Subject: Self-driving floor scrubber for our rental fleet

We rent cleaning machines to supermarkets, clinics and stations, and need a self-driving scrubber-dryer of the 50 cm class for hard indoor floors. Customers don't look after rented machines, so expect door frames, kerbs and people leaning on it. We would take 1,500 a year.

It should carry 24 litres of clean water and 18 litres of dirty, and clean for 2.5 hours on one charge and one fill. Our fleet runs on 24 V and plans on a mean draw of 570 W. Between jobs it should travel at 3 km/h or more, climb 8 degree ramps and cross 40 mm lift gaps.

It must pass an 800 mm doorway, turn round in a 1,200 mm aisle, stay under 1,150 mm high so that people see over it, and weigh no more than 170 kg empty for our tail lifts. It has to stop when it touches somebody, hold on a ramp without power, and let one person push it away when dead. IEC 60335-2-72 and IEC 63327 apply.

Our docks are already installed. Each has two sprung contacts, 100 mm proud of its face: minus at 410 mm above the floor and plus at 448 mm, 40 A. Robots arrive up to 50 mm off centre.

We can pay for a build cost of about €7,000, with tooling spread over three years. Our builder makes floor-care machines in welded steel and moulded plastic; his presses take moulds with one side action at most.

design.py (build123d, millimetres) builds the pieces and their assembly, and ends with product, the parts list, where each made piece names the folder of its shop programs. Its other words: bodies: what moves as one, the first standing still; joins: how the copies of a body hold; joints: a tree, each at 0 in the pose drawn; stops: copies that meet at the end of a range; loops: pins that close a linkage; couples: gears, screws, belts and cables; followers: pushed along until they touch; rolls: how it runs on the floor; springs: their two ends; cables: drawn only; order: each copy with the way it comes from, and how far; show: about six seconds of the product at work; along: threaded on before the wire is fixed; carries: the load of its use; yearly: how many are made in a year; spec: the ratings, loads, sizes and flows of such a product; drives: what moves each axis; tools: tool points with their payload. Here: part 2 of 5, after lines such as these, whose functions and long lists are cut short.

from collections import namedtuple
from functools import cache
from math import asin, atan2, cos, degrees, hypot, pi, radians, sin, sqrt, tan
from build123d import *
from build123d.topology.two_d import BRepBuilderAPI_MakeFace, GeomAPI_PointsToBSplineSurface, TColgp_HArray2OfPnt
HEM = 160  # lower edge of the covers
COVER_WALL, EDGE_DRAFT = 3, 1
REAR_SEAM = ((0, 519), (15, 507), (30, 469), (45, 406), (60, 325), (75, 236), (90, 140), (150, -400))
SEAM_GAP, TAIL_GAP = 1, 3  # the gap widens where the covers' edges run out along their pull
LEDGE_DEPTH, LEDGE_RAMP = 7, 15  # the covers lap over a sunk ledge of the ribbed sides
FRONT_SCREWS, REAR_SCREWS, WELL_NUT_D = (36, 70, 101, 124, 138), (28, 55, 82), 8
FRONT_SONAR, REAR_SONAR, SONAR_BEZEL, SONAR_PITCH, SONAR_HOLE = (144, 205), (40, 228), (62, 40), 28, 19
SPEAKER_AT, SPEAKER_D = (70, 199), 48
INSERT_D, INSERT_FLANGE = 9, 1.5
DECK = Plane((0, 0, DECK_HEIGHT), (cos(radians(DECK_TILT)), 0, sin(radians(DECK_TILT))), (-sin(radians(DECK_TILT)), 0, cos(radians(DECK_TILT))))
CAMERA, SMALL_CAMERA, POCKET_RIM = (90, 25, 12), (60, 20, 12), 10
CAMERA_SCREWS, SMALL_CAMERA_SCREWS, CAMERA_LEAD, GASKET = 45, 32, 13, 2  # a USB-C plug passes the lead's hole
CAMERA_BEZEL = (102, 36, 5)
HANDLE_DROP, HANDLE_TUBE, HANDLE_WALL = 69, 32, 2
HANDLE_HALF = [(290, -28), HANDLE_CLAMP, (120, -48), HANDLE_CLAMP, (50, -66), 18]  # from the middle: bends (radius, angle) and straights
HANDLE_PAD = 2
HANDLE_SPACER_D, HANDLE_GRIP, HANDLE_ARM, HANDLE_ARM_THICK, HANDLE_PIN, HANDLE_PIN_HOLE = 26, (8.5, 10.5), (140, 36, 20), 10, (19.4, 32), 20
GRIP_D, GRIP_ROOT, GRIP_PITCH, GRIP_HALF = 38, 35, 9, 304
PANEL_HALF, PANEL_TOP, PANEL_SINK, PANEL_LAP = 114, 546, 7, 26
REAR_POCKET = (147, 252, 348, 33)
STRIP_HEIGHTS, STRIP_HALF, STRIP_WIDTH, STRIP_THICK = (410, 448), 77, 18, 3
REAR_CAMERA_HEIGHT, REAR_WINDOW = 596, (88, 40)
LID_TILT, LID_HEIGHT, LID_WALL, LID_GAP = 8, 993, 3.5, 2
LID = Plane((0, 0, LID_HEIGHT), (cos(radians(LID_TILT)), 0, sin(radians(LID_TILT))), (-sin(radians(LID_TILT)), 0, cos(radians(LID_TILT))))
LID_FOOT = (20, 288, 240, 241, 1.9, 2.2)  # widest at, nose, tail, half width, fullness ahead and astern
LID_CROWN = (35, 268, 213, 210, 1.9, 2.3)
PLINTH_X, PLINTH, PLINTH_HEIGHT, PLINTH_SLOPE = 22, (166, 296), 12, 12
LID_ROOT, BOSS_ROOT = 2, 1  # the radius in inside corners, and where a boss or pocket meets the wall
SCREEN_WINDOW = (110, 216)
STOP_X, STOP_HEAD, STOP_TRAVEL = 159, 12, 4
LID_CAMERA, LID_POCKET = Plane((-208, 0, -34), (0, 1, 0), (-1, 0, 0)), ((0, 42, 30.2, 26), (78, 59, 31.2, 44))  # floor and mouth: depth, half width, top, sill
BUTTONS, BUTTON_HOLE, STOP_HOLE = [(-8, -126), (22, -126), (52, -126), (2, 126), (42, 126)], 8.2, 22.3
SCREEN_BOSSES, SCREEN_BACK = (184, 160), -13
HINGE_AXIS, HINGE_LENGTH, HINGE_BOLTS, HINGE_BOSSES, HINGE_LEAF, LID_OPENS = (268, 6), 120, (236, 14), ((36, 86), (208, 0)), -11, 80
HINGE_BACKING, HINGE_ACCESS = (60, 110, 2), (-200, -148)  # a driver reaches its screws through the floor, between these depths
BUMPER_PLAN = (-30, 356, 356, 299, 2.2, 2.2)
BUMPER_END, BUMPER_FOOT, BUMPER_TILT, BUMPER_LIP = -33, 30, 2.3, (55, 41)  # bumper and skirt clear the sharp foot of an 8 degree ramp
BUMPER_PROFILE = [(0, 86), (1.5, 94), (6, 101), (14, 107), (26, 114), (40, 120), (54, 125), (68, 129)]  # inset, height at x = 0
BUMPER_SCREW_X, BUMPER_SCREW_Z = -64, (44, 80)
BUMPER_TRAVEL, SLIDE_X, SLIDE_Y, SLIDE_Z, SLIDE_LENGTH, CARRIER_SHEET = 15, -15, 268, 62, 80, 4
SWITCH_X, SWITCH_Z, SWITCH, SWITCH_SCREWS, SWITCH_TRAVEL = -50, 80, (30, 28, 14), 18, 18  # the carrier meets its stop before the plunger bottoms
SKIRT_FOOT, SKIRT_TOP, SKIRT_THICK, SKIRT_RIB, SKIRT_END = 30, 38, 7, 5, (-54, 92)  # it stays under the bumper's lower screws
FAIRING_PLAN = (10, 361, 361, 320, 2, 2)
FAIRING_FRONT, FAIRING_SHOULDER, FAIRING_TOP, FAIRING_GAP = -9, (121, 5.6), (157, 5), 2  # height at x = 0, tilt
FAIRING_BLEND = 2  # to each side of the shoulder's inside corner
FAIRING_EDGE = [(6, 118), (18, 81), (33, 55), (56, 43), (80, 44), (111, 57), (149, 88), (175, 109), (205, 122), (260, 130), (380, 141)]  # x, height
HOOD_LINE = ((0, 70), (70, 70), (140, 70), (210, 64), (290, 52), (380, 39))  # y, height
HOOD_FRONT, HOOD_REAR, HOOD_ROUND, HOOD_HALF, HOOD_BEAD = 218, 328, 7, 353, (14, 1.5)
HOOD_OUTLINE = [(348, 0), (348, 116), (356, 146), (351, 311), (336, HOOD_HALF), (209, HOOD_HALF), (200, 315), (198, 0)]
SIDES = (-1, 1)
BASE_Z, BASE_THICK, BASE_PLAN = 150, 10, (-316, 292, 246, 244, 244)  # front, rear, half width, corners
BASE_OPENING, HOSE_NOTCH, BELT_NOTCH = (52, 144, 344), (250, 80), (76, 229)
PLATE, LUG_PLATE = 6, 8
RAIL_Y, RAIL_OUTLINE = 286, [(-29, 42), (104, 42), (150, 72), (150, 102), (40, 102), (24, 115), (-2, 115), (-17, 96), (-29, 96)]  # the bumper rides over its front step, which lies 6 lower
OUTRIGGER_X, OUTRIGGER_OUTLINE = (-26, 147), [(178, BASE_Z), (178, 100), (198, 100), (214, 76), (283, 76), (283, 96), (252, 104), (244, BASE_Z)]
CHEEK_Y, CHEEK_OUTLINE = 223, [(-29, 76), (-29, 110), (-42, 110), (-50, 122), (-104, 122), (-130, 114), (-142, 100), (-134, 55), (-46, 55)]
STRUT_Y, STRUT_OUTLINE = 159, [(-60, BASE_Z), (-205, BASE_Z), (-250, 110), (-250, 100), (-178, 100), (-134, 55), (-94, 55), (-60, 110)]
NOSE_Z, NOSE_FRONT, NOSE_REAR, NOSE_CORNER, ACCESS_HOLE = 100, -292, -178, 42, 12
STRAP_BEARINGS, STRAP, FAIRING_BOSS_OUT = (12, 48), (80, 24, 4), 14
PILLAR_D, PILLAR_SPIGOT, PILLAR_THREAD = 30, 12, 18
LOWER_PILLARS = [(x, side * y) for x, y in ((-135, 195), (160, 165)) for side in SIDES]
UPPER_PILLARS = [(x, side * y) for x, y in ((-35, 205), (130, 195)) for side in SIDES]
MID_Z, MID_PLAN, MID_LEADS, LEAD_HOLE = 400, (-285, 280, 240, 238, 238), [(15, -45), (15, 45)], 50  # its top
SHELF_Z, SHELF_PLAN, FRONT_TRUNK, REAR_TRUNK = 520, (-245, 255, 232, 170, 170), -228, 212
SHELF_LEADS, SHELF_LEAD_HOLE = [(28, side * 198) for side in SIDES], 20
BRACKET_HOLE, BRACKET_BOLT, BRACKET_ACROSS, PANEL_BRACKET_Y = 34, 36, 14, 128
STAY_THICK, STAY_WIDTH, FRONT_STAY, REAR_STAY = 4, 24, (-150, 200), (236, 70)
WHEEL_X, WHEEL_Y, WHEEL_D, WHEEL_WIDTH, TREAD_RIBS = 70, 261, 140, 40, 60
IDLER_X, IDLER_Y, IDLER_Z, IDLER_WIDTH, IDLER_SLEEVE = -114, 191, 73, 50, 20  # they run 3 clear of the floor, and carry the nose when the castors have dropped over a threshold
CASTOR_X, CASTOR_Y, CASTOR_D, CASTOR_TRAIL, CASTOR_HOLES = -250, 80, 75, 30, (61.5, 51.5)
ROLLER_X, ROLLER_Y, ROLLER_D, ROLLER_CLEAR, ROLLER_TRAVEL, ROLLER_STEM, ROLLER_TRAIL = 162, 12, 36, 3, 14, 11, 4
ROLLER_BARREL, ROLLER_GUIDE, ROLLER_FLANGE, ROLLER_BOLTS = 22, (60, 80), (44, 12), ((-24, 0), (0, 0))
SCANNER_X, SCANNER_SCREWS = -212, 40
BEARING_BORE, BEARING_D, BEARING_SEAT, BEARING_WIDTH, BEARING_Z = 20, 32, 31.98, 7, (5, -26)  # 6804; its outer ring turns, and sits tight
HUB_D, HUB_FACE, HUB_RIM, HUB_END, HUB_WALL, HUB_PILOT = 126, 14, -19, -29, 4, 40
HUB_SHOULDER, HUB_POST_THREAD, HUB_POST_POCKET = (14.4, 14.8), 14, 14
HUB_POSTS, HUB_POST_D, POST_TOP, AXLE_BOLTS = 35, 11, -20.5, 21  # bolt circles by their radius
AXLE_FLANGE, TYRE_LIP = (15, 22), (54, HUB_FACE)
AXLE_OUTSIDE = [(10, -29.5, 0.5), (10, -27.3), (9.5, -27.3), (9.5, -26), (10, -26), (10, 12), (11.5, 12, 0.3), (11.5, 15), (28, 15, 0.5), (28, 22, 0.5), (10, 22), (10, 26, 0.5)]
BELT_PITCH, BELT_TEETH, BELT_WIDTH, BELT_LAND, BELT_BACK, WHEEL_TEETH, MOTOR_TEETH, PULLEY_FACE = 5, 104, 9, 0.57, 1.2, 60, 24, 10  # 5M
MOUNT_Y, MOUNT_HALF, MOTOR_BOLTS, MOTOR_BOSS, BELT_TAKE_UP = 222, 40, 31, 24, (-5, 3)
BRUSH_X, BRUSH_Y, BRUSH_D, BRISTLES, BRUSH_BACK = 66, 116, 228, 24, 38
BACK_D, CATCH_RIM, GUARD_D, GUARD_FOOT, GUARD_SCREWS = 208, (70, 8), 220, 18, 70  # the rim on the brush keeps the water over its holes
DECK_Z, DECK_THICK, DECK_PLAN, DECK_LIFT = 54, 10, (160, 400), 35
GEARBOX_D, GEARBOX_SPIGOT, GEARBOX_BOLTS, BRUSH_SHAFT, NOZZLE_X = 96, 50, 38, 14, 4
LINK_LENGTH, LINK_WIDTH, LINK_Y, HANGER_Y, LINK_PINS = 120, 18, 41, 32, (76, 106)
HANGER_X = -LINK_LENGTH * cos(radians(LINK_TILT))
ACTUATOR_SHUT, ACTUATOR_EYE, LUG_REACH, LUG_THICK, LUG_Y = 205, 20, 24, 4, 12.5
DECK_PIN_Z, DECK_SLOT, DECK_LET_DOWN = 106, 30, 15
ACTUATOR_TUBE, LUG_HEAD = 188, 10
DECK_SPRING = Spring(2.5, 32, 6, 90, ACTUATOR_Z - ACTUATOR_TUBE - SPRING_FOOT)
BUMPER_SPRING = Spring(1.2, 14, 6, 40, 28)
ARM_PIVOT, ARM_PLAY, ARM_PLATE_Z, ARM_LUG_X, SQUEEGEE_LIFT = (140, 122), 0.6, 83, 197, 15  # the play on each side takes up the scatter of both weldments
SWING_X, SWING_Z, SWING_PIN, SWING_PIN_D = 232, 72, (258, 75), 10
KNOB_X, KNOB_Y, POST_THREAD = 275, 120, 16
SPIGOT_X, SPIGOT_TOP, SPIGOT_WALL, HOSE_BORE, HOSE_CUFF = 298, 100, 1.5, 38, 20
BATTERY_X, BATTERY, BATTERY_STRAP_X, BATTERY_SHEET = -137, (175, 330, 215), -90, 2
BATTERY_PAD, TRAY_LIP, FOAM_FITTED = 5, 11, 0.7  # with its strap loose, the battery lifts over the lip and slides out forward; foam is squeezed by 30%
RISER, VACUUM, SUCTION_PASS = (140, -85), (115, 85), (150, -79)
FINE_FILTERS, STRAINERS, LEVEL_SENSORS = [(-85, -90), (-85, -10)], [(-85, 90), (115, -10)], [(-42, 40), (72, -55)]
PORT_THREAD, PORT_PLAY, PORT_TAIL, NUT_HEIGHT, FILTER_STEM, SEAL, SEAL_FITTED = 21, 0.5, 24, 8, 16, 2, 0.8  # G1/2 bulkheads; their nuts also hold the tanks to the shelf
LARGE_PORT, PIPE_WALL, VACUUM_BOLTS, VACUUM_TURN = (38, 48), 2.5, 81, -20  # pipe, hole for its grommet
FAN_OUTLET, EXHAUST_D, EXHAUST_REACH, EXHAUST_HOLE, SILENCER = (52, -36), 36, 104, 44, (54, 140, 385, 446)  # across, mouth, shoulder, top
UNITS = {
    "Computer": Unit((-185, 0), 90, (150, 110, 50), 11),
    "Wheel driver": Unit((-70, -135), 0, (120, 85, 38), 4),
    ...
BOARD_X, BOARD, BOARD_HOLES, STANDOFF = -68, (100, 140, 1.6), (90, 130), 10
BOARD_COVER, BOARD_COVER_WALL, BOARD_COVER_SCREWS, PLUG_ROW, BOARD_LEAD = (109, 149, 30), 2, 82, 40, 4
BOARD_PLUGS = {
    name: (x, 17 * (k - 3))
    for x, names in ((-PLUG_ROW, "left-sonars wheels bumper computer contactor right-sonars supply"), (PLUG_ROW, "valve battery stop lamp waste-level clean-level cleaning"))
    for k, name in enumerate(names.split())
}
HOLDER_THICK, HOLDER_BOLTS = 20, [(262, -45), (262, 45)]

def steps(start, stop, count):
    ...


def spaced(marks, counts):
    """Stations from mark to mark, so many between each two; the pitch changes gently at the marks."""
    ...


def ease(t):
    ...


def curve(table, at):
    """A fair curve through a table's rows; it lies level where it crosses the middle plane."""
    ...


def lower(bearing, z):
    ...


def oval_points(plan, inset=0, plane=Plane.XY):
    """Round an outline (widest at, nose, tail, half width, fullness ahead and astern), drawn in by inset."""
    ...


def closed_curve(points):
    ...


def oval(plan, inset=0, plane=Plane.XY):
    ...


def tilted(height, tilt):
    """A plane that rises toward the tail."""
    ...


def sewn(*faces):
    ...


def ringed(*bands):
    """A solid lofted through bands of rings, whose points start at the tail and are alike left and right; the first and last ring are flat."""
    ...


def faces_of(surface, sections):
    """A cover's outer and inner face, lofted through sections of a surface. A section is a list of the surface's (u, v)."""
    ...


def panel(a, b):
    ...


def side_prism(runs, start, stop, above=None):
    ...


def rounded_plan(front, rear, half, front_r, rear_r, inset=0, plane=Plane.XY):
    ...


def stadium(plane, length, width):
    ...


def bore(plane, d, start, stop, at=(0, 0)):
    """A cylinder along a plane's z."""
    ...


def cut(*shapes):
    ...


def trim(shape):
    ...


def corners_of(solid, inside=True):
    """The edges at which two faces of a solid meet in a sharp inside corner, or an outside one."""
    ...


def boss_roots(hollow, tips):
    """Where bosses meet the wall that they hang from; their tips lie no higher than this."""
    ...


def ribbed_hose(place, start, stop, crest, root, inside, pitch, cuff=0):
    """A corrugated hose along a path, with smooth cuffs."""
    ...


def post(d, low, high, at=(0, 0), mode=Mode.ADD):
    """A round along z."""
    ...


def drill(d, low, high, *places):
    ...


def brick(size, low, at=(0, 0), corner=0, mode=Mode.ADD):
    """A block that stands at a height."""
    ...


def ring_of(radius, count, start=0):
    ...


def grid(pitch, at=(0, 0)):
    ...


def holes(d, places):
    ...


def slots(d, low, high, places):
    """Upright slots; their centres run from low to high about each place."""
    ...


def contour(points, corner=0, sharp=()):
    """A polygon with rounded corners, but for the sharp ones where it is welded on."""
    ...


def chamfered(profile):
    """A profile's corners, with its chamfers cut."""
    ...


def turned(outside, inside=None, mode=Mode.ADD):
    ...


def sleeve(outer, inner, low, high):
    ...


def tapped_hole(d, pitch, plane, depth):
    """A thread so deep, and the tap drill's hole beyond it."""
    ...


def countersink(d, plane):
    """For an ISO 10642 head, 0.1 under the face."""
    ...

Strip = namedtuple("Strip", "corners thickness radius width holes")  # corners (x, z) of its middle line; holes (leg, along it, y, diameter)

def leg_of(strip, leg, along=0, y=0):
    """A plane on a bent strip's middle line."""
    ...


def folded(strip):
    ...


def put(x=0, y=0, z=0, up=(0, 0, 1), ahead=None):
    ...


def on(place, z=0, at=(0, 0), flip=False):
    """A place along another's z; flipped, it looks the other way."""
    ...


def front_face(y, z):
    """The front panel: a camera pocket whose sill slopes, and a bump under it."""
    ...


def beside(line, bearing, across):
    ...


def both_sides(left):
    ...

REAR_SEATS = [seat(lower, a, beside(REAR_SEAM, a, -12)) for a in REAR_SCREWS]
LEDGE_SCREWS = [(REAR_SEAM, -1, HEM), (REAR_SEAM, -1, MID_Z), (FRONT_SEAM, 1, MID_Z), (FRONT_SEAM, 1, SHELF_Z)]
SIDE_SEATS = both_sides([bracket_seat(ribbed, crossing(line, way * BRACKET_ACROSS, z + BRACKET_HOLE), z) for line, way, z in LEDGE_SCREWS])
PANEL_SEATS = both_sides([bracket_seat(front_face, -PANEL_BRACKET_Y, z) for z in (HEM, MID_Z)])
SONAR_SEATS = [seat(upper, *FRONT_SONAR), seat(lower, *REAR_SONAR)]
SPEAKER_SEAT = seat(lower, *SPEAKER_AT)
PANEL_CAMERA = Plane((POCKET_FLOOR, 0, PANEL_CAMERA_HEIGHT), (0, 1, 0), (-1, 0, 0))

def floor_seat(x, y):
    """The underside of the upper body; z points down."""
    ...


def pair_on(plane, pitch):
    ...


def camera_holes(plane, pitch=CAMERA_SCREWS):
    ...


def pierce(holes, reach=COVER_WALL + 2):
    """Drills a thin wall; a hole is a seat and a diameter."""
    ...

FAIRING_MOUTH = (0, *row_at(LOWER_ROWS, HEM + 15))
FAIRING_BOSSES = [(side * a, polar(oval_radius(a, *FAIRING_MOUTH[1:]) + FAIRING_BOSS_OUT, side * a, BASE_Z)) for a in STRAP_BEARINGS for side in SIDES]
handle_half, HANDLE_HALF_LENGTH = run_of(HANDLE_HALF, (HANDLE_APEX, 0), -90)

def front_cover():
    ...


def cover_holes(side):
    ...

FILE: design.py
def finished_cover(side):
    with BuildPart() as cover:
        add(front_cover() if side < 0 else front_cover().mirror(Plane.XZ), clean=False)
        pierce(cover_holes(side))
    return cover.part


def make_left_cover():
    return finished_cover(-1)


def make_right_cover():
    return finished_cover(1)


def window(y, z, half, foot, top, ramp):
    """1 inside a rectangle on the body, falling to 0 at its edges."""
    return ease((half - abs(y)) / ramp) * ease((z - foot) / ramp) * ease((top - z) / ramp)


PANEL_SECTIONS = [[(y, z) for y in spaced([-156, -100, -44, 44, 100, 156], [7, 14, 12, 14, 7])] for z in spaced([140, 310, 420, 540, 585], [10, 15, 30, 6])]


PANEL_HOLES = [(plane, 4.5) for plane in PANEL_SEATS] + camera_holes(PANEL_CAMERA)


@cache
def panel_faces():
    return faces_of(front_face, PANEL_SECTIONS)


def panel_outline(margin=0):
    with BuildPart() as room:
        with BuildSketch(Plane((-245, 0, (HEM + PANEL_TOP - 2) / 2), (0, 1, 0), (-1, 0, 0))):
            Rectangle(2 * (PANEL_HALF + PANEL_LAP + margin) + 2, PANEL_TOP - HEM + 2 * margin)
        extrude(amount=125, taper=EDGE_DRAFT + margin / 4)
    return room.part


def panel_shell():
    with BuildPart() as front:
        add(panel(*panel_faces()), clean=False)
        trim(panel_outline())
    return front.part


def make_front_panel():
    with BuildPart() as front:
        add(panel_shell(), clean=False)
        pierce(PANEL_HOLES)
    return front.part


def rear_face(bearing, z):
    """The rear cover, with its pocket."""
    half, foot, top, depth = REAR_POCKET
    here = lower(bearing, z)
    return here - Vector(depth * window(here.Y, z, half, foot, top, 27), 0, 0)


REAR_SECTIONS = [[(a, z) for a in spaced([-94, -44, -32, -18, 18, 32, 44, 94], [10, 5, 13, 16, 13, 5, 10])] for z in spaced([140, 222, 246, 354, 378, 540], [6, 4, 26, 4, 11])]


def rear_outline():
    seam = [(p.X, p.Z) for p in (lower(a, beside(REAR_SEAM, a, -SEAM_GAP)) for a in steps(90, 6, 14))]
    return [seam, [(340, seam[-1][1] + 2), (340, seam[0][1])]]


REAR_HOLES = [(plane, 4.5) for plane in both_sides(REAR_SEATS)] + [(plane, SONAR_HOLE) for plane in both_sides(pair_on(SONAR_SEATS[1], SONAR_PITCH))] + [(SPEAKER_SEAT, SPEAKER_D)]
STRIP_WINDOW = (2 * STRIP_HALF + 6, STRIP_WIDTH + 6, 5)


def strip_windows():
    with BuildPart() as windows:
        for z in STRIP_HEIGHTS:
            for x, draft in ((295, 0), (325, 1.3)):
                with BuildSketch(Plane.YZ.offset(x)), Locations((0, z)):
                    RectangleRounded(STRIP_WINDOW[0] - 2 * draft, STRIP_WINDOW[1] - 2 * draft, STRIP_WINDOW[2])
            loft()
    return windows.solids()


@cache
def rear_faces():
    return faces_of(rear_face, REAR_SECTIONS)


def rear_shell():
    with BuildPart() as cover:
        add(panel(*rear_faces()), clean=False)
        trim(side_prism(rear_outline(), -320, 320, HEM))
        cut(*strip_windows())
    return cover.part


def make_rear_cover():
    with BuildPart() as cover:
        add(rear_shell(), clean=False)
        pierce(REAR_HOLES)
    return cover.part


# ---- Lid, in the frame of its top face

LID_SEAT = Plane(LID.location.inverse() * DECK.offset(LID_GAP).location)


@cache
def lid_form(depth):
    with BuildPart() as form:
        loft([Face(oval(LID_FOOT, (1.15 * depth - 3, 1.15 * depth - 3), LID_SEAT.offset(-3))), Face(oval(LID_CROWN, 0.6 * depth, Plane.XY.offset(-depth)))])
        fillet(form.faces().sort_by(Axis.Z)[-1].edges(), 5 - depth)
        for z, inset in ((-depth - 1, 0.41 * depth - 1), (PLINTH_HEIGHT - depth, PLINTH_SLOPE + 0.41 * depth)):
            with BuildSketch(Plane.XY.offset(z)), Locations((PLINTH_X, 0)):
                Rectangle(PLINTH[0] - 2 * inset, PLINTH[1] - 2 * inset)
        loft()
        fillet(corners_of(form.solid(), inside=not depth).filter_by_position(Axis.Z, -depth - 0.1, PLINTH_HEIGHT), LID_ROOT)
    return form.part


def lid_pocket(wall):
    """The camera's pocket in the nose. Its walls hang from the top, so that the core comes out."""
    sections = []
    for depth, half, top, sill in LID_POCKET:
        half, top, sill = half + 1.05 * wall, -top - 10 * wall, sill + 1.05 * wall
        with BuildSketch() as outline:
            Polygon((-half, sill), (-half - 0.5 * wall, top), (half + 0.5 * wall, top), (half, sill), align=None)
            fillet(outline.vertices().group_by(Axis.Y)[0], 2.5)
            fillet(outline.vertices().group_by(Axis.Y)[-1], 0.6 * half)
        sections.append(LID_CAMERA.offset(depth or -wall) * outline.sketch.face())
    if wall:
        sections[0] = sections[0].rotate(Axis(LID_CAMERA.offset(-wall).origin, (0, 1, 0)), 1)
    pocket = Solid.make_loft([section.outer_wire() for section in sections])
    return pocket if wall else pocket.fillet(LID_ROOT, pocket.faces().sort_by(Axis.X)[-1].edges())


LID_BOSSES = [(at, SCREEN_BACK) for at in grid(SCREEN_BOSSES, (PLINTH_X, 0))] + [(at, HINGE_LEAF) for at in grid(*HINGE_BOSSES)]


@cache
def lid_hollow():
    with BuildPart() as hollow:
        add(lid_form(LID_WALL))
        cut(lid_pocket(LID_WALL))
        fillet(corners_of(hollow.solid(), inside=False).filter_by(lambda edge: not edge.is_closed), BOSS_ROOT)
        for at, z in LID_BOSSES:
            cut(Solid.make_cone(4, 4.4, -z, Plane((*at, z))))
        fillet(boss_roots(hollow, HINGE_LEAF), BOSS_ROOT)
        add([Solid.make_cylinder(1.35, 8.5, Plane((*at, z - 0.5))) for at, z in LID_BOSSES])
    return hollow.part


def lid_openings():
    """The screen's window, the holes of the push buttons and the notch for the hinge."""
    with BuildPart() as openings:
        with BuildSketch(Plane((PLINTH_X, 0, PLINTH_HEIGHT - LID_WALL - 1))):
            RectangleRounded(SCREEN_WINDOW[0] + 0.2, SCREEN_WINDOW[1] + 0.2, 4)
        extrude(amount=LID_WALL + 1, taper=1)
        for at in BUTTONS:
            post(BUTTON_HOLE, PLINTH_HEIGHT - LID_WALL - 1, PLINTH_HEIGHT, at)
        with BuildSketch(Plane((250, 0, -30))):
            Rectangle(24, HINGE_LENGTH + 6)
        extrude(amount=30 + HINGE_LEAF + 1, taper=1)
    return openings.solids()


def make_lid():
    with BuildPart() as lid:
        add(lid_form(0))
        cut(lid_hollow())
        cut(lid_pocket(0), bore(LID_SEAT, 800, -50, 0))
        cut(*lid_openings())
        pierce([*camera_holes(LID_CAMERA, SMALL_CAMERA_SCREWS), (Plane((STOP_X, 0, 0)), STOP_HOLE)])
    return lid.part


# ---- Bumper, fairing, squeegee cover


@cache
def bumper_form(depth):
    rise = [*(((z - BUMPER_PROFILE[0][1]) * 0.02, z) for z in (-depth, 25, 48, 65, 77)), *BUMPER_PROFILE]
    rings = []
    for k, (inset, z) in enumerate(rise):
        way = sum(((Vector(*b) - Vector(*a)).normalized() for a, b in zip(rise[max(k - 1, 0) :], rise[max(k - 1, 0) + 1 : k + 2])), Vector())
        inset, z = inset + depth * way.normalized().Y, z - depth * way.normalized().X
        rings.append(oval_points(BUMPER_PLAN, (inset * (1 + 0.25 * ease(inset / 40)), inset), tilted(z, BUMPER_TILT)))
    return ringed(rings)


def bumper_cuts():
    opening = Solid.make_loft([oval(BUMPER_PLAN, tuple(v + lean for v in BUMPER_LIP), Plane.XY.offset(z)) for z, lean in ((-30, 3), (150, -1))])
    return [opening, side_prism([[(BUMPER_END + 1.5, -30), (BUMPER_END - 1.5, 150)], [(400, 150), (400, -30)]], -350, 350)]


def make_bumper():
    with BuildPart() as bumper:
        add(bumper_form(0), clean=False)
        cut(bumper_form(COVER_WALL))
        for waste in bumper_cuts():
            cut(waste)
        split(bisect_by=Plane.XY.offset(BUMPER_FOOT))
        pierce([(plane, 5.5) for plane in BUMPER_SEATS])
    return bumper.part


def bumper_half_width(x, z):
    middle, nose, _, half, ahead, _ = BUMPER_PLAN
    out = (BUMPER_PROFILE[0][1] + x * tan(radians(BUMPER_TILT)) - z) * 0.02
    return (half + out) * (1 - (abs(x - middle) / (nose + out)) ** ahead) ** (1 / ahead)


BUMPER_SEATS = both_sides([Plane((BUMPER_SCREW_X, -bumper_half_width(BUMPER_SCREW_X, z), z), (1, 0, 0), (0, -1, 0)) for z in BUMPER_SCREW_Z])


def skirt_plan():
    """The face that lies on the bumper, from end to end."""
    inset = -0.02 * (BUMPER_PROFILE[0][1] - (BUMPER_FOOT + SKIRT_TOP) / 2 - 6)
    return Edge.make_spline(oval_points(BUMPER_PLAN, inset)[15:46])


def skirt_upright(side):
    x, top = SKIRT_END
    plan = lambda z, thick: [(x, bumper_half_width(x, z), z), (BUMPER_PLAN[0], bumper_half_width(-30, z), z), (BUMPER_PLAN[0], bumper_half_width(-30, z) + thick, z), (x, bumper_half_width(x, z) + thick, z)]
    return Solid.make_loft([Wire.make_polygon([(p[0], side * p[1], p[2]) for p in plan(z, thick)]) for z, thick in ((SKIRT_TOP - 1, 4.5), (top, 3.5))])


def make_skirt():
    inner = skirt_plan()
    ribs = round(inner.length / SKIRT_RIB / 2) * 2
    outer = [inner @ t + (inner % t).cross(Vector(0, 0, -1)) * (SKIRT_THICK - 1.2 * (k % 2)) for k, t in enumerate(steps(0, 1, 2 * ribs))]
    with BuildPart() as skirt:
        extrude(Face(Wire([inner, *Wire.make_polygon([inner @ 0, *outer, inner @ 1], close=False).edges()])).moved(Location((0, 0, SKIRT_FOOT))), SKIRT_TOP - SKIRT_FOOT, (0, 0, 1), clean=False)
        add([skirt_upright(side) for side in SIDES], clean=False)
    return skirt.part


@cache
def fairing_form(depth):
    """The shoulder is crisp outside, and blended inside."""
    (shoulder, shoulder_tilt), (top, top_tilt) = FAIRING_SHOULDER, FAIRING_TOP
    foot, knee = (oval_points(FAIRING_PLAN, inset, tilted(z, shoulder_tilt)) for inset, z in ((depth - 2.5, 10 - depth), (depth, shoulder - 0.5 * depth)))
    mouth = oval_points(FAIRING_MOUTH, 8, tilted(top + 6 - 1.25 * depth, top_tilt))
    if not depth:
        return Solid.make_loft([closed_curve(ring) for ring in (foot, knee, mouth)], ruled=True)
    low, high = ([p + (q - p).normalized() * FAIRING_BLEND for p, q in zip(knee, ring)] for ring in (foot, mouth))
    rings = [closed_curve(ring) for ring in (foot, low, [(p + q * 2 + r) / 4 for p, q, r in zip(low, knee, high)], high, mouth)]
    return sewn(*(Shell.make_loft(band).face() for band in (rings[:2], rings[1:4], rings[3:])), Face(rings[0]), Face(rings[-1]))


def fairing_cuts():
    opening = Solid.make_loft([oval(FAIRING_MOUTH, lean - FAIRING_GAP, Plane.XY.offset(z)) for z, lean in ((-20, 3.5), (220, -1))])
    return [opening]


def fairing_underside(lift=0):
    edge = [(x, z + lift) for x, z in FAIRING_EDGE]
    return side_prism([[(FAIRING_FRONT - 6, 230), (FAIRING_FRONT, 158)], [(FAIRING_FRONT, 158), edge[0]], edge, [(450, edge[-1][1]), (450, -40)], [(-450, -40), (-450, 230)]], -400, 400)


@cache
def fairing_hollow():
    with BuildPart() as hollow:
        add(fairing_form(COVER_WALL))
        cut(*(Solid.make_cone(4.5, 5.5, 50, Plane(at)) for _, at in FAIRING_BOSSES))
        fillet(boss_roots(hollow, BASE_Z), BOSS_ROOT)
        add([Solid.make_cylinder(1.65, 50, Plane(at - Vector(0, 0, 0.5))) & fairing_form(COVER_WALL) for _, at in FAIRING_BOSSES])
    return hollow.part


def make_fairing():
    with BuildPart() as fairing:
        add(fairing_form(0))
        cut(fairing_hollow())
        cut(*fairing_cuts())
        cut(fairing_underside())
    return fairing.part


@cache
def hood_form(depth):
    """The squeegee cover's outside, so far under its skin: a flat top between two slopes, with a bead along its front edge."""
    sections = []
    for y in steps(-380, 380, 20):
        top, r = curve(HOOD_LINE, abs(y)) - depth, HOOD_ROUND - depth
        front, rear = (Vector(x, y, top - r) for x in (HOOD_FRONT + 3, HOOD_REAR - 3))
        on = lambda centre, angle: centre + Vector(sin(radians(angle)), 0, cos(radians(angle))) * r
        down = lambda p, way: Vector(p.X + way * (p.Z + 10), y, -10)
        a, b = on(front, -45), on(rear, 45)
        edges = [Edge.make_line(down(a, -1), a), Edge.make_three_point_arc(a, on(front, -22), on(front, 0))]
        width, height = HOOD_BEAD
        bead = [] if depth else [on(front, 0) + Vector(x, 0, z) for x, z in ((1, height), (width - 1, height), (width, 0))]
        top_line = [on(front, 0), *bead, on(rear, 0)]
        edges += [Edge.make_line(p, q) for p, q in zip(top_line, top_line[1:])]
        sections.append(Wire([*edges, Edge.make_three_point_arc(on(rear, 0), on(rear, 22), b), Edge.make_line(b, down(b, 1)), Edge.make_line(down(b, 1), down(a, -1))]))
    return Solid.make_loft(sections)


HOOD_HOLES = [(Plane((x, y, HOOD_LINE[0][1] + z)), d) for x, y, z, d in ((KNOB_X, -KNOB_Y, 0, 16.5), (KNOB_X, KNOB_Y, 0, 16.5), (SWING_X, 0, HOOD_BEAD[1], 12), (SPIGOT_X, 0, 0, HOSE_BORE + 2))]


@cache
def hood_shell():
    with BuildPart() as hood:
        with BuildSketch():
            Polygon(*HOOD_OUTLINE[1:-1], *((x, -y) for x, y in HOOD_OUTLINE[-2:0:-1]), align=None)
        extrude(amount=100, taper=0.7)
        add(hood_form(0), mode=Mode.INTERSECT)
        cut(hood_form(COVER_WALL))
    return hood.part


def make_squeegee_cover():
    with BuildPart() as hood:
        add(hood_shell())
        pierce(HOOD_HOLES)
    return hood.part


# ---- Handle, in its own plane


def handle_place(distance):
    """From the middle of the handle; the right half at negative distances."""
    plane = handle_half(abs(distance))
    return plane if distance >= 0 else Plane((plane.origin.X, -plane.origin.Y, 0), (0, 0, 1), (-plane.z_dir.X, plane.z_dir.Y, 0))


def make_handle():
    lengths = [m[0] * radians(-m[1]) if isinstance(m, tuple) else m for m in HANDLE_HALF]
    marks = [sum(lengths[: k + 1]) for k in range(len(lengths))]
    marks = [-m for m in marks[::-1]] + marks
    with BuildPart() as handle:
        with BuildLine():
            for a, b, move in zip(marks, marks[1:], HANDLE_HALF[:0:-1] + HANDLE_HALF):
                start, middle, end = (handle_place(s).origin for s in (a, (a + b) / 2, b))
                ThreePointArc(start, middle, end) if isinstance(move, tuple) else Line(start, end)
        with BuildSketch(handle_place(marks[0])):
            Circle(HANDLE_TUBE / 2)
            Circle(HANDLE_TUBE / 2 - HANDLE_WALL, mode=Mode.SUBTRACT)
        sweep()
    return handle.part


def make_grip():
    with BuildPart() as grip:
        add(ribbed_hose(handle_place, -GRIP_HALF, GRIP_HALF, GRIP_D, GRIP_ROOT, HANDLE_TUBE, GRIP_PITCH))
    return grip.part


PLUG_OUTSIDE = [(HANDLE_TUBE / 2 - HANDLE_WALL - 0.05, -20, 1), (HANDLE_TUBE / 2 - HANDLE_WALL - 0.05, 0, 0.5)]


def make_handle_plug():
    with BuildPart() as plug:
        turned(PLUG_OUTSIDE)
        drill(10, -20, 0)
    return plug.part


def make_handle_pad():
    return sleeve(HANDLE_TUBE + 2, HANDLE_SPACER_D, 0, HANDLE_PAD)


SPACER_OUTSIDE = [(HANDLE_SPACER_D / 2, 0, 0.5), (HANDLE_SPACER_D / 2, HANDLE_GRIP[0]), (HANDLE_TUBE / 2 + 1, HANDLE_GRIP[0]), (HANDLE_TUBE / 2 + 1, HANDLE_GRIP[1])]
PIN_OUTSIDE = [(HANDLE_PIN[0] / 2, 0), (HANDLE_PIN[0] / 2, HANDLE_PIN[1], 2)]


def make_handle_spacer():
    """The screw clamps through it, so that the body's wall is only held between the pads."""
    with BuildPart() as spacer:
        turned(SPACER_OUTSIDE)
        drill(10.5, 0, HANDLE_GRIP[1])
    return spacer.part


def make_handle_arm():
    length, head, foot = HANDLE_ARM
    root = [(-length, foot / 2), (-length, -foot / 2)]
    with BuildPart() as arm:
        with BuildSketch():
            add(contour([*root, (-head, -head / 2), (head / 2, -head / 2), (head / 2, head / 2), (-head, head / 2)], 12, root))
            holes(10.5, [(0, 0)])
        extrude(amount=HANDLE_ARM_THICK)
    return arm.part


def make_handle_pin():
    with BuildPart() as pin:
        turned(PIN_OUTSIDE)
    return pin.part


def make_hinge_backing():
    with BuildPart() as backing:
        brick(HINGE_BACKING, 0, corner=8)
        drill(5.5, 0, HINGE_BACKING[2], *((0, side * HINGE_BOLTS[1]) for side in SIDES))
    return backing.part


def make_screen_gasket():
    with BuildPart() as gasket:
        brick((SCREEN_WINDOW[0] + 14, SCREEN_WINDOW[1] + 13, GASKET), 0, corner=6)
        brick((*SCREEN_WINDOW, GASKET), 0, corner=4, mode=Mode.SUBTRACT)
    return gasket.part


# ---- Small mouldings and fittings on the covers; z points out of the body


def barrel(radius, top):
    """The body's roundness under a fitting."""
    return Solid.make_cylinder(radius, 200, Plane((0, -100, top - radius), z_dir=(0, 1, 0)))


BEZEL_ROUND, BEZEL_TOP, BEZEL_GAP = 320, 3, 0.1


def make_sonar_bezel():
    with BuildPart() as bezel:
        extrude(stadium(Plane.XY.offset(-2), *SONAR_BEZEL), amount=BEZEL_TOP + 3.5, taper=12)
        fillet(bezel.edges().group_by(Axis.Z)[-1], 1)
        extrude(stadium(Plane.XY.offset(BEZEL_TOP), SONAR_BEZEL[0] - 10, SONAR_BEZEL[1] - 12), amount=2, taper=-20, mode=Mode.SUBTRACT)
        cut(barrel(BEZEL_ROUND, BEZEL_GAP))
        cut(*(Solid.make_cone(SONAR_HOLE / 2 + 0.1, SONAR_HOLE / 2 + 0.3, 6, Plane((side * SONAR_PITCH / 2, 0, -2))) for side in SIDES))
    return bezel.part


def make_speaker_grille():
    with BuildPart() as grille:
        with BuildSketch():
            Circle(SPEAKER_D / 2 - 0.05)
            for y in steps(-18, 18, 12):
                reach = sqrt((SPEAKER_D / 2 - 2.5) ** 2 - y * y)
                with Locations(*((side * (reach + 1.5) / 2, y) for side in SIDES)):
                    Rectangle(reach - 1.5, 1.5, mode=Mode.SUBTRACT)
        extrude(amount=-COVER_WALL)
    return grille.part


HOOD_CURVE, HOOD_DEPTH, HOOD_GLUE = 400, 18, 0.25
HOOD_ROOT = 0.8  # the radius in its corners


def camera_hood_form():
    length, width = REAR_WINDOW
    with BuildPart() as form:
        extrude(stadium(Plane.XY.offset(-6), length + 8, width + 8), amount=8)
        trim(barrel(HOOD_CURVE, HOOD_GLUE + 1.5))
        cut(barrel(HOOD_CURVE, HOOD_GLUE))
        loft([stadium(Plane.XY.offset(-HOOD_DEPTH - 2), length - 7, width - 7), stadium(Plane.XY.offset(2), length - 1, width - 1)])
        trim(barrel(HOOD_CURVE, HOOD_GLUE + 1.5))
        fillet(corners_of(form.solid()), HOOD_ROOT)
        fillet(form.edges().group_by(Axis.Z)[0], HOOD_ROOT + 2)
    return form.part


def camera_hood_hollow():
    length, width = REAR_WINDOW
    with BuildPart() as hollow:
        loft([stadium(Plane.XY.offset(-HOOD_DEPTH), length - 10, width - 10), stadium(Plane.XY.offset(3), length - 4, width - 4)])
        fillet(hollow.edges().group_by(Axis.Z)[0], 1.5 * HOOD_ROOT)
        for plane, d in camera_holes(Plane.XY, SMALL_CAMERA_SCREWS):
            add(bore(plane, d, -HOOD_DEPTH - 2, 0))
    return hollow.part


def make_camera_hood():
    with BuildPart() as hood:
        add(camera_hood_form())
        cut(camera_hood_hollow())
    return hood.part

def make_camera_gasket():
    with BuildPart() as gasket:
        extrude(stadium(Plane.XY, CAMERA[0] - 2, CAMERA[1] - 2), amount=GASKET)
        pierce(camera_holes(Plane.XY.offset(GASKET)))
    return gasket.part


def make_camera_bezel():
    """Stretched over the camera, it fills the floor of the pocket."""
    with BuildPart() as bezel:
        with BuildSketch():
            SlotOverall(*CAMERA_BEZEL[:2])
            SlotOverall(CAMERA[0] - 0.4, CAMERA[1] - 0.4, mode=Mode.SUBTRACT)
        extrude(amount=CAMERA_BEZEL[2])
    return bezel.part


# Charging strips: z is the robot's x, y its height
STRIP_LEAN, STRIP_APEX = 11, 340
CONTACT = Strip([(-STRIP_HALF, STRIP_APEX - STRIP_HALF * tan(radians(STRIP_LEAN))), (0, STRIP_APEX), (STRIP_HALF, STRIP_APEX - STRIP_HALF * tan(radians(STRIP_LEAN)))], STRIP_THICK, 300, STRIP_WIDTH, [])
CONTACT_SCREWS = [leg_of(CONTACT, leg, along).offset(STRIP_THICK / 2) for leg, along in ((0, 9), (1, STRIP_HALF / cos(radians(STRIP_LEAN)) - 9))]
ACROSS = Location(Plane((0, 0, 0), (0, 1, 0), (1, 0, 0)))
HOLDER_SCREWS = [Plane(Location((0, 0, HOLDER_THICK / 2)) * ACROSS * plane.offset(-STRIP_THICK).location) for plane in CONTACT_SCREWS]


def make_charging_strip():
    with BuildPart() as strip:
        add(folded(CONTACT))
        for plane in CONTACT_SCREWS:
            cut(countersink(3, plane), bore(plane, 3.2, -STRIP_THICK - 1, 0))
    return strip.part


LUG_LEAN, LUG_BARREL, LUG_PALM = 33, 16, 10


def strip_lug(y, z, toward):
    """On a strip's back; the barrel leans toward the gap between the holders."""
    centre = STRIP_APEX - (CONTACT.radius + STRIP_THICK / 2) / cos(radians(STRIP_LEAN))
    out = Vector(sqrt(CONTACT.radius**2 - y * y), y, 0).normalized()
    return Plane(Vector(centre, 0, z) + out * sqrt(CONTACT.radius**2 - LUG_PALM**2 / 4), (0, 0, toward), -out)


STRIP_LUGS = [strip_lug(12, STRIP_HEIGHTS[0], 1), strip_lug(28, STRIP_HEIGHTS[1], -1)]
BARREL = Plane((-2, 0, 3), z_dir=(sin(radians(LUG_LEAN)), 0, cos(radians(LUG_LEAN))))


def make_strip_lug():
    with BuildPart() as lug:
        brick((STRIP_WIDTH - 4, LUG_PALM, 5.5), 0)
        add(bore(BARREL, 9, 0, LUG_BARREL))
    return lug.part


def contact_holder_plan():
    back = STRIP_THICK / 2 / cos(radians(STRIP_LEAN))
    with BuildSketch() as plan:
        Polygon((250, -STRIP_HALF), *((x - back, y) for y, x in CONTACT.corners), (250, STRIP_HALF), align=None)
        fillet(plan.vertices().sort_by(Axis.X)[-1], CONTACT.radius)
        holes(5.5, HOLDER_BOLTS)
        with Locations((310, 20)):
            RectangleRounded(88, 30, 5, mode=Mode.SUBTRACT)  # for the lead
    return plan.sketch


def make_contact_holder():
    with BuildPart() as holder:
        extrude(contact_holder_plan(), amount=HOLDER_THICK)
        for plane in HOLDER_SCREWS:
            cut(*tapped_hole(3, 0.5, plane, 10))
    return holder.part


# ---- Chassis

BRACKET = Strip([(-BRACKET_BOLT - 10, 1.5), (-1.5, 1.5), (-1.5, BRACKET_HOLE + 10)], 3, 3, 18, [(0, 10, 0, 5.5), (1, BRACKET_HOLE - 1.5, 0, WELL_NUT_D)])


def bracket_place(plane):
    """Behind a cover's screw, standing on the deck below it. Beside a belt it lies on its side instead, screwed to a lug ahead of the belt."""
    here, out = plane.origin - plane.z_dir * LEDGE_DEPTH, Vector(plane.z_dir.X, plane.z_dir.Y, 0).normalized()
    deck = round(here.Z - BRACKET_HOLE, -1)
    if deck == HEM and abs(here.X - WHEEL_X) < BELT_NOTCH[0] / 2:
        aft = Vector(abs(out.Y), -out.X * out.Y / abs(out.Y), 0)
        return Plane(Vector(here.X, here.Y, deck + BRACKET_HOLE) - aft * BRACKET_HOLE, out, aft).location
    return put(here.X, here.Y, deck, ahead=out)


BRACKETS = [bracket_place(plane) for plane in SIDE_SEATS + PANEL_SEATS]
BELT_BRACKETS = [Plane(place) for place in BRACKETS[0 : len(SIDE_SEATS) : len(LEDGE_SCREWS)]]
BRACKET_BOLTS = [on(place, BRACKET.thickness * standing, (-BRACKET_BOLT, 0), not standing) for place in BRACKETS for standing in [Plane(place).z_dir.Z > 0.5]]


def bracket_holes(level):
    return [(p.position.X, p.position.Y) for p in BRACKET_BOLTS if abs(p.position.Z - level) < 5]


def stay(x, upright, foot=0):
    """From the shelf to the upper body's floor: an upright and a tab that lies along the floor. Without a foot it is screwed to a lug."""
    tab = floor_seat(x, 0).offset(INSERT_FLANGE + STAY_THICK / 2)
    corner = tab.origin + tab.y_dir * ((upright - tab.origin.X) / tab.y_dir.X)
    reach = (tab.origin - corner).length
    end = corner + (tab.origin - corner) * (1 + 11 / reach)
    sole = SHELF_Z + STAY_THICK / 2
    low, hole = ([(upright + foot, sole), (upright, sole)], (0, 11, 0, 6.6)) if foot else ([(upright, SHELF_Z)], (0, BRACKET_HOLE, 0, 5.5))
    return Strip([*low, (upright, corner.Z), (end.X, end.Z)], STAY_THICK, STAY_THICK, STAY_WIDTH, [hole, (len(low), reach, 0, 6.6)])


FRONT_UPRIGHT = -128
STAYS = [stay(FRONT_STAY[0], FRONT_UPRIGHT), stay(REAR_STAY[0], 218, 32)]
STAY_FEET = [(leg_of(STAYS[1], 0, STAYS[1].holes[0][1]).origin.X, side * REAR_STAY[1]) for side in SIDES]
TRAY_HALF, HOOP_HALF, HOOP_TOP = (BATTERY[0] + BATTERY_SHEET) / 2 + 2, (BATTERY[1] + BATTERY_SHEET) / 2 + 2, BATTERY[2] + 1.5 * BATTERY_SHEET + FOAM_FITTED * BATTERY_PAD
TRAY = Strip([(-TRAY_HALF, TRAY_LIP), (-TRAY_HALF, 1), (TRAY_HALF, 1), (TRAY_HALF, TRAY_LIP)], BATTERY_SHEET, 2, 300, [])
HOOP = Strip([(-HOOP_HALF - 28, 1), (-HOOP_HALF, 1), (-HOOP_HALF, HOOP_TOP), (HOOP_HALF, HOOP_TOP), (HOOP_HALF, 1), (HOOP_HALF + 28, 1)], BATTERY_SHEET, 2, 40, [(0, 10, 0, 6.6), (4, 18, 0, 6.6)])
HOOP_BOLTS = [(BATTERY_STRAP_X, side * (HOOP_HALF + 18)) for side in SIDES]
UNIT_PLACES = {name: Location((*unit.at, MID_Z), unit.turn) for name, unit in UNITS.items()}
UNIT_BOLTS = [on(UNIT_PLACES[name], 2, (end * (unit.size[0] / 2 + 5), 0)) for name, unit in UNITS.items() for end in SIDES]
VACUUM_LEGS = [(VACUUM[0] + x, VACUUM[1] + y) for x, y in ring_of(VACUUM_BOLTS, 3, 90 + VACUUM_TURN)]
FAN = Location((*VACUUM, SHELF_Z - PLATE), VACUUM_TURN)
EXHAUST = tuple(on(FAN, at=(EXHAUST_REACH, FAN_OUTLET[0])).position)[:2]
COVER_BOLTS = [(BOARD_X, side * BOARD_COVER_SCREWS) for side in SIDES]
SMALL_PORTS, LARGE_PORTS = FINE_FILTERS + STRAINERS + LEVEL_SENSORS, [RISER, VACUUM]
CASTOR_BOLTS = [at for side in SIDES for at in grid(CASTOR_HOLES, (CASTOR_X, side * CASTOR_Y))]
ROLLER_SCREWS = [(ROLLER_X + x, side * ROLLER_Y + y) for side in SIDES for x, y in ROLLER_BOLTS]
SCANNER_BOLTS = [(SCANNER_X, side * SCANNER_SCREWS / 2) for side in SIDES]
SWITCH_BOLTS = [(0, end * SWITCH_SCREWS / 2) for end in SIDES]
LINK_ACCESS = [(HANGER_X, z + DECK_LIFT / 2) for z in LINK_PINS]  # a driver reaches the links' screws through these


def make_base_plate():
    with BuildPart() as plate:
        with BuildSketch():
            add(rounded_plan(*BASE_PLAN))
            with Locations((BASE_OPENING[0], 0)):
                RectangleRounded(*BASE_OPENING[1:], 20, mode=Mode.SUBTRACT)  # the brush motors rise through here
            with Locations((HOSE_NOTCH[0] + 50, 0)):
                RectangleRounded(100, HOSE_NOTCH[1], 20, mode=Mode.SUBTRACT)
            with Locations(*((WHEEL_X, side * (BELT_NOTCH[1] + 20)) for side in SIDES)):
                RectangleRounded(BELT_NOTCH[0], 40, 2, mode=Mode.SUBTRACT)
            holes(44, [(ARM_LUG_X, 0)])
            holes(EXHAUST_HOLE, [EXHAUST])
            holes(PILLAR_SPIGOT + 0.4, LOWER_PILLARS)
            holes(6, HOOP_BOLTS)
            holes(6.6, ROLLER_SCREWS)
            holes(5, bracket_holes(HEM))
        extrude(amount=BASE_THICK)
    return plate.part


def make_side_rail():
    with BuildPart() as rail:
        with BuildSketch():
            add(contour(RAIL_OUTLINE, 4, RAIL_OUTLINE[-1:]))
            holes(BEARING_BORE + 0.4, [(WHEEL_X, WHEEL_D / 2)])
            holes(6.6, [(WHEEL_X + x, WHEEL_D / 2 + z) for x, z in ring_of(AXLE_BOLTS, 4, 45)])
        extrude(amount=PLATE)
    return rail.part


def make_outrigger():
    with BuildPart() as outrigger:
        with BuildSketch():
            add(contour(OUTRIGGER_OUTLINE))
        extrude(amount=PLATE)
    return outrigger.part


def wheel_plate(outline, access, tapped=()):
    with BuildPart() as plate:
        with BuildSketch():
            add(contour(outline, 4, outline[:2]))
            holes(12.5, [(IDLER_X, IDLER_Z)])
            holes(ACCESS_HOLE, access)
            if tapped:
                holes(4, tapped)
        extrude(amount=PLATE)
    return plate.part


def make_wheel_cheek():
    return wheel_plate(CHEEK_OUTLINE, LINK_ACCESS[:1], [(SWITCH_X + x, SWITCH_Z + z) for x, z in SWITCH_BOLTS])


def make_nose_strut():
    return wheel_plate(STRUT_OUTLINE, LINK_ACCESS)


def tapped_lug(half, reach, thread, thickness):
    """Welded on along its root, which lies so far under its hole."""
    root = [(-half, -reach), (half, -reach)]
    with BuildPart() as lug:
        with BuildSketch():
            add(contour([*root, (half, half), (-half, half)], 6, root))
            holes(thread, [(0, 0)])
        extrude(amount=thickness)
    return lug.part


def make_screw_lug():
    return tapped_lug(STAY_WIDTH / 2, BRACKET_HOLE, 5, PLATE)


def make_bumper_lug():
    return tapped_lug(13, RAIL_Y - PLATE / 2 - SLIDE_Y, 8, LUG_PLATE)


def bumper_carrier():
    """A channel seen from above. Both tabs slide on the screw; the front one presses the switch, and the rear one stops on the outrigger."""
    front, rear = SLIDE_X - SLIDE_LENGTH + 1 + CARRIER_SHEET / 2, OUTRIGGER_X[0] - PLATE / 2 - BUMPER_TRAVEL - CARRIER_SHEET / 2
    web, tip = RAIL_Y + (PLATE - CARRIER_SHEET) / 2, CHEEK_Y + PLATE / 2 + 2
    screws = [(1, BUMPER_SCREW_X - front, z - SLIDE_Z, 5) for z in BUMPER_SCREW_Z]
    return Strip([(front, tip), (front, web), (rear, web), (rear, SLIDE_Y - 12)], CARRIER_SHEET, CARRIER_SHEET, 56, [(0, SLIDE_Y - tip, 0, 12), (2, web - SLIDE_Y, 0, 12), *screws])


CARRIER = bumper_carrier()


def make_bumper_carrier():
    return folded(CARRIER)


def coil(spring):
    return sleeve(spring.outer, spring.outer - 2 * spring.wire, 0, spring.fitted)


def make_bumper_spring():
    return coil(BUMPER_SPRING)


def make_nose_plate():
    half = STRUT_Y - PLATE / 2
    left = [(NOSE_REAR, -half), (NOSE_FRONT + NOSE_CORNER, -half), (NOSE_FRONT, NOSE_CORNER - half)]
    with BuildPart() as plate:
        with BuildSketch():
            add(contour(left + [(x, -y) for x, y in left[::-1]]))
            holes(8.5, CASTOR_BOLTS)
            holes(4.5, SCANNER_BOLTS)
        extrude(amount=PLATE)
    return plate.part


def pivot_plate(root, pins, reach):
    """Welded on along its root; the pins are tapped for shoulder screws."""
    x, z = pins[-1]
    tip = z + (reach if z > root[0][1] else -reach)
    with BuildPart() as plate:
        with BuildSketch():
            add(contour([*root, (x + reach, tip), (x - reach, tip)], 7, root))
            holes(8, pins)
        extrude(amount=LUG_PLATE)
    return plate.part


def make_link_hanger():
    return pivot_plate([(HANGER_X - 26, BASE_Z), (HANGER_X + 26, BASE_Z)], [(HANGER_X, z + DECK_LIFT / 2) for z in LINK_PINS[::-1]], 12)


def make_arm_hanger():
    return pivot_plate([(ARM_PIVOT[0] - 14, BASE_Z), (ARM_PIVOT[0] + 28, BASE_Z)], [ARM_PIVOT], 12)


def make_fairing_strap():
    with BuildPart() as strap:
        with BuildSketch():
            with Locations((10 - STRAP[0] / 2, 0)):
                RectangleRounded(*STRAP[:2], 8)
            holes(5, [(0, 0)])
        extrude(amount=STRAP[2])
    return strap.part


def pillar_outside(length):
    return [(PILLAR_SPIGOT / 2, -5, 0.5), (PILLAR_SPIGOT / 2, 0), (PILLAR_D / 2, 0), (PILLAR_D / 2, length, 0.5)]


def pillar(length):
    with BuildPart() as bar:
        turned(pillar_outside(length))
        cut(*tapped_hole(8, 1.25, Plane.XY.offset(length), PILLAR_THREAD))
    return bar.part


LOWER_PILLAR, UPPER_PILLAR = MID_Z - PLATE - HEM, SHELF_Z - PLATE - MID_Z


def make_lower_pillar():
    return pillar(LOWER_PILLAR)


def make_upper_pillar():
    return pillar(UPPER_PILLAR)


def make_battery_tray():
    return folded(TRAY)


def make_battery_strap():
    return folded(HOOP)


def make_battery_pad():
    with BuildPart() as pad:
        brick((HOOP.width - 4, BATTERY[1] - 30, BATTERY_PAD), 0, corner=4)
    return pad.part


def make_mid_deck():
    with BuildPart() as deck:
        with BuildSketch():
            add(rounded_plan(*MID_PLAN))
            holes(100, [VACUUM])
            holes(60, [SUCTION_PASS])
            holes(EXHAUST_D + 4, [EXHAUST])
            holes(LEAD_HOLE, MID_LEADS)
            holes(PILLAR_SPIGOT + 0.4, UPPER_PILLARS)
            holes(9, LOWER_PILLARS)
            holes(5, bracket_holes(MID_Z) + HOLDER_BOLTS)
            holes(4, [(p.position.X, p.position.Y) for p in UNIT_BOLTS] + COVER_BOLTS)
            holes(3, grid(BOARD_HOLES, (BOARD_X, 0)))
        extrude(amount=PLATE)
    return deck.part


def make_tank_shelf():
    with BuildPart() as shelf:
        with BuildSketch():
            add(rounded_plan(*SHELF_PLAN))
            with Locations((FRONT_TRUNK - 10, 0)):
                RectangleRounded(40, 100, 8, mode=Mode.SUBTRACT)  # the cables to the upper body
            with Locations((REAR_TRUNK + 6, 0)):
                RectangleRounded(24, 90, 8, mode=Mode.SUBTRACT)
            holes(LARGE_PORT[1] + 14, LARGE_PORTS)
            holes(PORT_THREAD + PORT_PLAY, SMALL_PORTS)
            holes(SHELF_LEAD_HOLE, SHELF_LEADS)
            holes(9, UPPER_PILLARS)
            holes(6, STAY_FEET)
            holes(5, bracket_holes(SHELF_Z) + VACUUM_LEGS)
        extrude(amount=PLATE)
    return shelf.part


def actuator_lug(reach, slot):
    with BuildPart() as lug:
        with BuildSketch():
            add(contour([(-12, -reach), (12, -reach), (12, LUG_HEAD), (-12, LUG_HEAD)], 9, [(-12, -reach), (12, -reach)]))
            slots(6.3, -slot, 0, [(0, 0)]) if slot else holes(6.3, [(0, 0)])
        extrude(amount=LUG_THICK)
    return lug.part


def make_actuator_lug():
    return actuator_lug(LUG_REACH, 0)


def make_cover_bracket():
    return folded(BRACKET)


def make_front_stay():
    return folded(STAYS[0])


def make_rear_stay():
    return folded(STAYS[1])


def make_board_cover():
    """Keeps drips off the control board; the plugs pass through its two slots."""
    length, width, height = BOARD_COVER
    with BuildPart() as cover:
        for wall, mode in ((0, Mode.ADD), (BOARD_COVER_WALL, Mode.SUBTRACT)):
            with BuildSketch():
                RectangleRounded(length - 2 * wall, width - 2 * wall, 5 - wall)
            extrude(amount=height - wall, taper=EDGE_DRAFT, mode=mode)
        fillet(cover.edges().group_by(Axis.Z)[-1], 1.5 * BOARD_COVER_WALL)
        for side in SIDES:
            brick((16, 16, BOARD_COVER_WALL), 0, (0, side * (width / 2 + 6.5)), 1)
        fillet(corners_of(cover.solid()).filter_by_position(Axis.Z, BOARD_COVER_WALL - 0.1, height), BOARD_COVER_WALL / 2)
        for side in SIDES:
            brick((10, 120, BOARD_COVER_WALL), height - BOARD_COVER_WALL, (side * PLUG_ROW, 0), 3, Mode.SUBTRACT)
        drill(4.5, 0, BOARD_COVER_WALL, *((0, y) for _, y in COVER_BOLTS))
    return cover.part


def make_lead_seal():
    """Shuts a slot of the board's cover. The leads are threaded through it before their contacts go into the plugs."""
    with BuildPart() as seal:
        brick((22, 132, 3), 0, corner=4)
        drill(BOARD_LEAD, 0, 3, *((0, y) for x, y in BOARD_PLUGS.values() if x > 0))
    return seal.part


# ---- Wheel drive

WHEEL_PITCH_R, MOTOR_PITCH_R = (teeth * BELT_PITCH / (2 * pi) for teeth in (WHEEL_TEETH, MOTOR_TEETH))


def belt_layout():
    """The distance of the axes that the belt's length gives, and the lean of its runs in radians."""
    lean = 0
    for _ in range(20):
        centres = (BELT_TEETH * BELT_PITCH - WHEEL_PITCH_R * (pi + 2 * lean) - MOTOR_PITCH_R * (pi - 2 * lean)) / (2 * cos(lean))
        lean = asin((WHEEL_PITCH_R - MOTOR_PITCH_R) / centres)
    return centres, lean


BELT_CENTRES, BELT_LEAN = belt_layout()
MOTOR_Z, BELT_Y = WHEEL_D / 2 + BELT_CENTRES, WHEEL_Y + POST_TOP - PULLEY_FACE / 2


def make_motor_mount():
    """The motor slides in its slots to tighten the belt."""
    root, top = [(-MOUNT_HALF, HEM - MOTOR_Z), (MOUNT_HALF, HEM - MOTOR_Z)], MOUNT_HALF + BELT_TAKE_UP[1]
    with BuildPart() as mount:
        with BuildSketch():
            add(contour([*root, (MOUNT_HALF, top), (-MOUNT_HALF, top)], 16, root))
            slots(MOTOR_BOSS + 0.4, *BELT_TAKE_UP, [(0, 0)])
            slots(5.5, *BELT_TAKE_UP, ring_of(MOTOR_BOLTS, 4))
        extrude(amount=PLATE)
    return mount.part


def make_axle():
    with BuildPart() as axle:
        turned(AXLE_OUTSIDE)
        drill(6, *AXLE_FLANGE, *ring_of(AXLE_BOLTS, 4, 45))
    return axle.part


def hub_casting(stock=0):
    """The die-cast wheel, open toward the robot, with four cored posts for the pulley; stock is left on the faces that are turned."""
    rim, seat_, pilot, web = HUB_D / 2 + stock, BEARING_SEAT / 2 - stock, HUB_PILOT / 2 + stock, HUB_FACE - HUB_WALL
    lean = 0.02 * bool(stock)
    outer, inner = BEARING_Z[0] + stock, BEARING_Z[1] + BEARING_WIDTH - stock
    edge = (lambda size: ()) if stock else (lambda size: (size,))
    section = [(seat_, HUB_FACE, *edge(0.5)), (rim, HUB_FACE, *edge(0.5)), (rim + lean * (HUB_FACE - HUB_RIM), HUB_RIM), (HUB_D / 2 - HUB_WALL + 0.6, HUB_RIM), (HUB_D / 2 - HUB_WALL, web)]
    section += [(HUB_PILOT / 2 + 1.4, web), (HUB_PILOT / 2 + 0.8, POST_TOP - stock), (pilot + 5 * lean, POST_TOP - stock), (pilot, HUB_END, *edge(0.5)), (seat_, HUB_END, *edge(0.5))]
    section += [(seat_ - 10 * lean, inner), (HUB_SHOULDER[1], inner), (HUB_SHOULDER[0], outer), (seat_ - 10 * lean, outer)]
    with BuildPart() as casting:
        with BuildSketch(Plane.XZ) as half:
            Polygon(*chamfered(section), align=None)
            fillet([v for v in half.vertices() if abs(v.Y - web) < 0.01], 1.5)
        revolve(axis=Axis.Z)
        add([Solid.make_cone(HUB_POST_D / 2 - lean * stock, HUB_POST_D / 2 + 0.02 * (web - POST_TOP), web - POST_TOP + stock, Plane((*at, POST_TOP - stock))) for at in ring_of(HUB_POSTS, 4)])
        for at in ring_of(HUB_POSTS, 4):
            cut(Solid.make_cone(2, 1.6, HUB_POST_THREAD + stock, Plane((*at, POST_TOP - stock))), Solid.make_cone(2.6, 3, HUB_POST_POCKET, Plane((*at, HUB_FACE - HUB_POST_POCKET))))
    return casting.part


def make_hub_shell():
    with BuildPart() as shell:
        add(hub_casting())
        for at in ring_of(HUB_POSTS, 4):
            cut(*tapped_hole(5, 0.8, Plane((*at, POST_TOP), z_dir=(0, 0, -1)), HUB_POST_THREAD))
    return shell.part


def tread_grooves(width):
    with PolarLocations(WHEEL_D / 2, TREAD_RIBS, 180 / TREAD_RIBS):
        Box(3.5, 2.5, width, mode=Mode.SUBTRACT)


def make_tyre():
    r, half, seat_ = WHEEL_D / 2, WHEEL_WIDTH / 2, HUB_D / 2 + 0.02
    with BuildPart() as tyre:
        turned([(r - 3, -half), (r - 0.4, 3 - half), (r, 0), (r - 0.4, half - 3), (r - 3, half)], [(seat_ + 0.3, -half), (seat_, TYRE_LIP[1]), TYRE_LIP, (TYRE_LIP[0] + 0.5, half)])
        tread_grooves(WHEEL_WIDTH)
    return tyre.part


# ---- Brush deck

GEARBOX_SCREWS = [(BRUSH_X + x, side * BRUSH_Y + y) for side in SIDES for x, y in ring_of(GEARBOX_BOLTS, 4, 45)]
GUARD_BOLTS = [(BRUSH_X + x, side * BRUSH_Y + y) for side in SIDES for x, y in ring_of(GUARD_SCREWS, 3)]
DECK_TOP = DECK_Z + DECK_THICK


def make_brush_deck():
    with BuildPart() as deck:
        with BuildSketch():
            with Locations((BRUSH_X, 0)):
                SlotOverall(*DECK_PLAN[::-1], rotation=90)
            holes(GEARBOX_SPIGOT + 0.4, [(BRUSH_X, side * BRUSH_Y) for side in SIDES])
            holes(6.6, GEARBOX_SCREWS)
            holes(4, GUARD_BOLTS)
            holes(8, [(NOZZLE_X, side * BRUSH_Y) for side in SIDES])
        extrude(amount=DECK_THICK)
    return deck.part


def make_splash_guard():
    """A cup over the brush: what is thrown off runs down onto the bristles."""
    r, ceiling = GUARD_D / 2, DECK_Z - COVER_WALL
    with BuildPart() as guard:
        turned([(r, GUARD_FOOT), (r - 0.6, DECK_Z, 2)], [(r - COVER_WALL, GUARD_FOOT), (r - COVER_WALL - 0.6, ceiling, 1), (50, ceiling), (50, DECK_Z)])
        drill(4.5, ceiling, DECK_Z, *ring_of(GUARD_SCREWS, 3))
        drill(12, ceiling, DECK_Z, (NOZZLE_X - BRUSH_X, 0))
    return guard.part


def make_deck_lug():
    return pivot_plate([(-12, DECK_TOP), (34, DECK_TOP)], [(0, z) for z in LINK_PINS], 9)


def make_float_lug():
    return actuator_lug(DECK_PIN_Z - DECK_TOP, DECK_SLOT)


def make_deck_spring():
    return coil(DECK_SPRING)


def make_link():
    with BuildPart() as link:
        with BuildSketch():
            with Locations((-LINK_LENGTH / 2, 0)):
                SlotCenterToCenter(LINK_LENGTH, LINK_WIDTH)
            holes(12, [(0, 0), (-LINK_LENGTH, 0)])
        extrude(amount=LUG_PLATE)
    return link.part
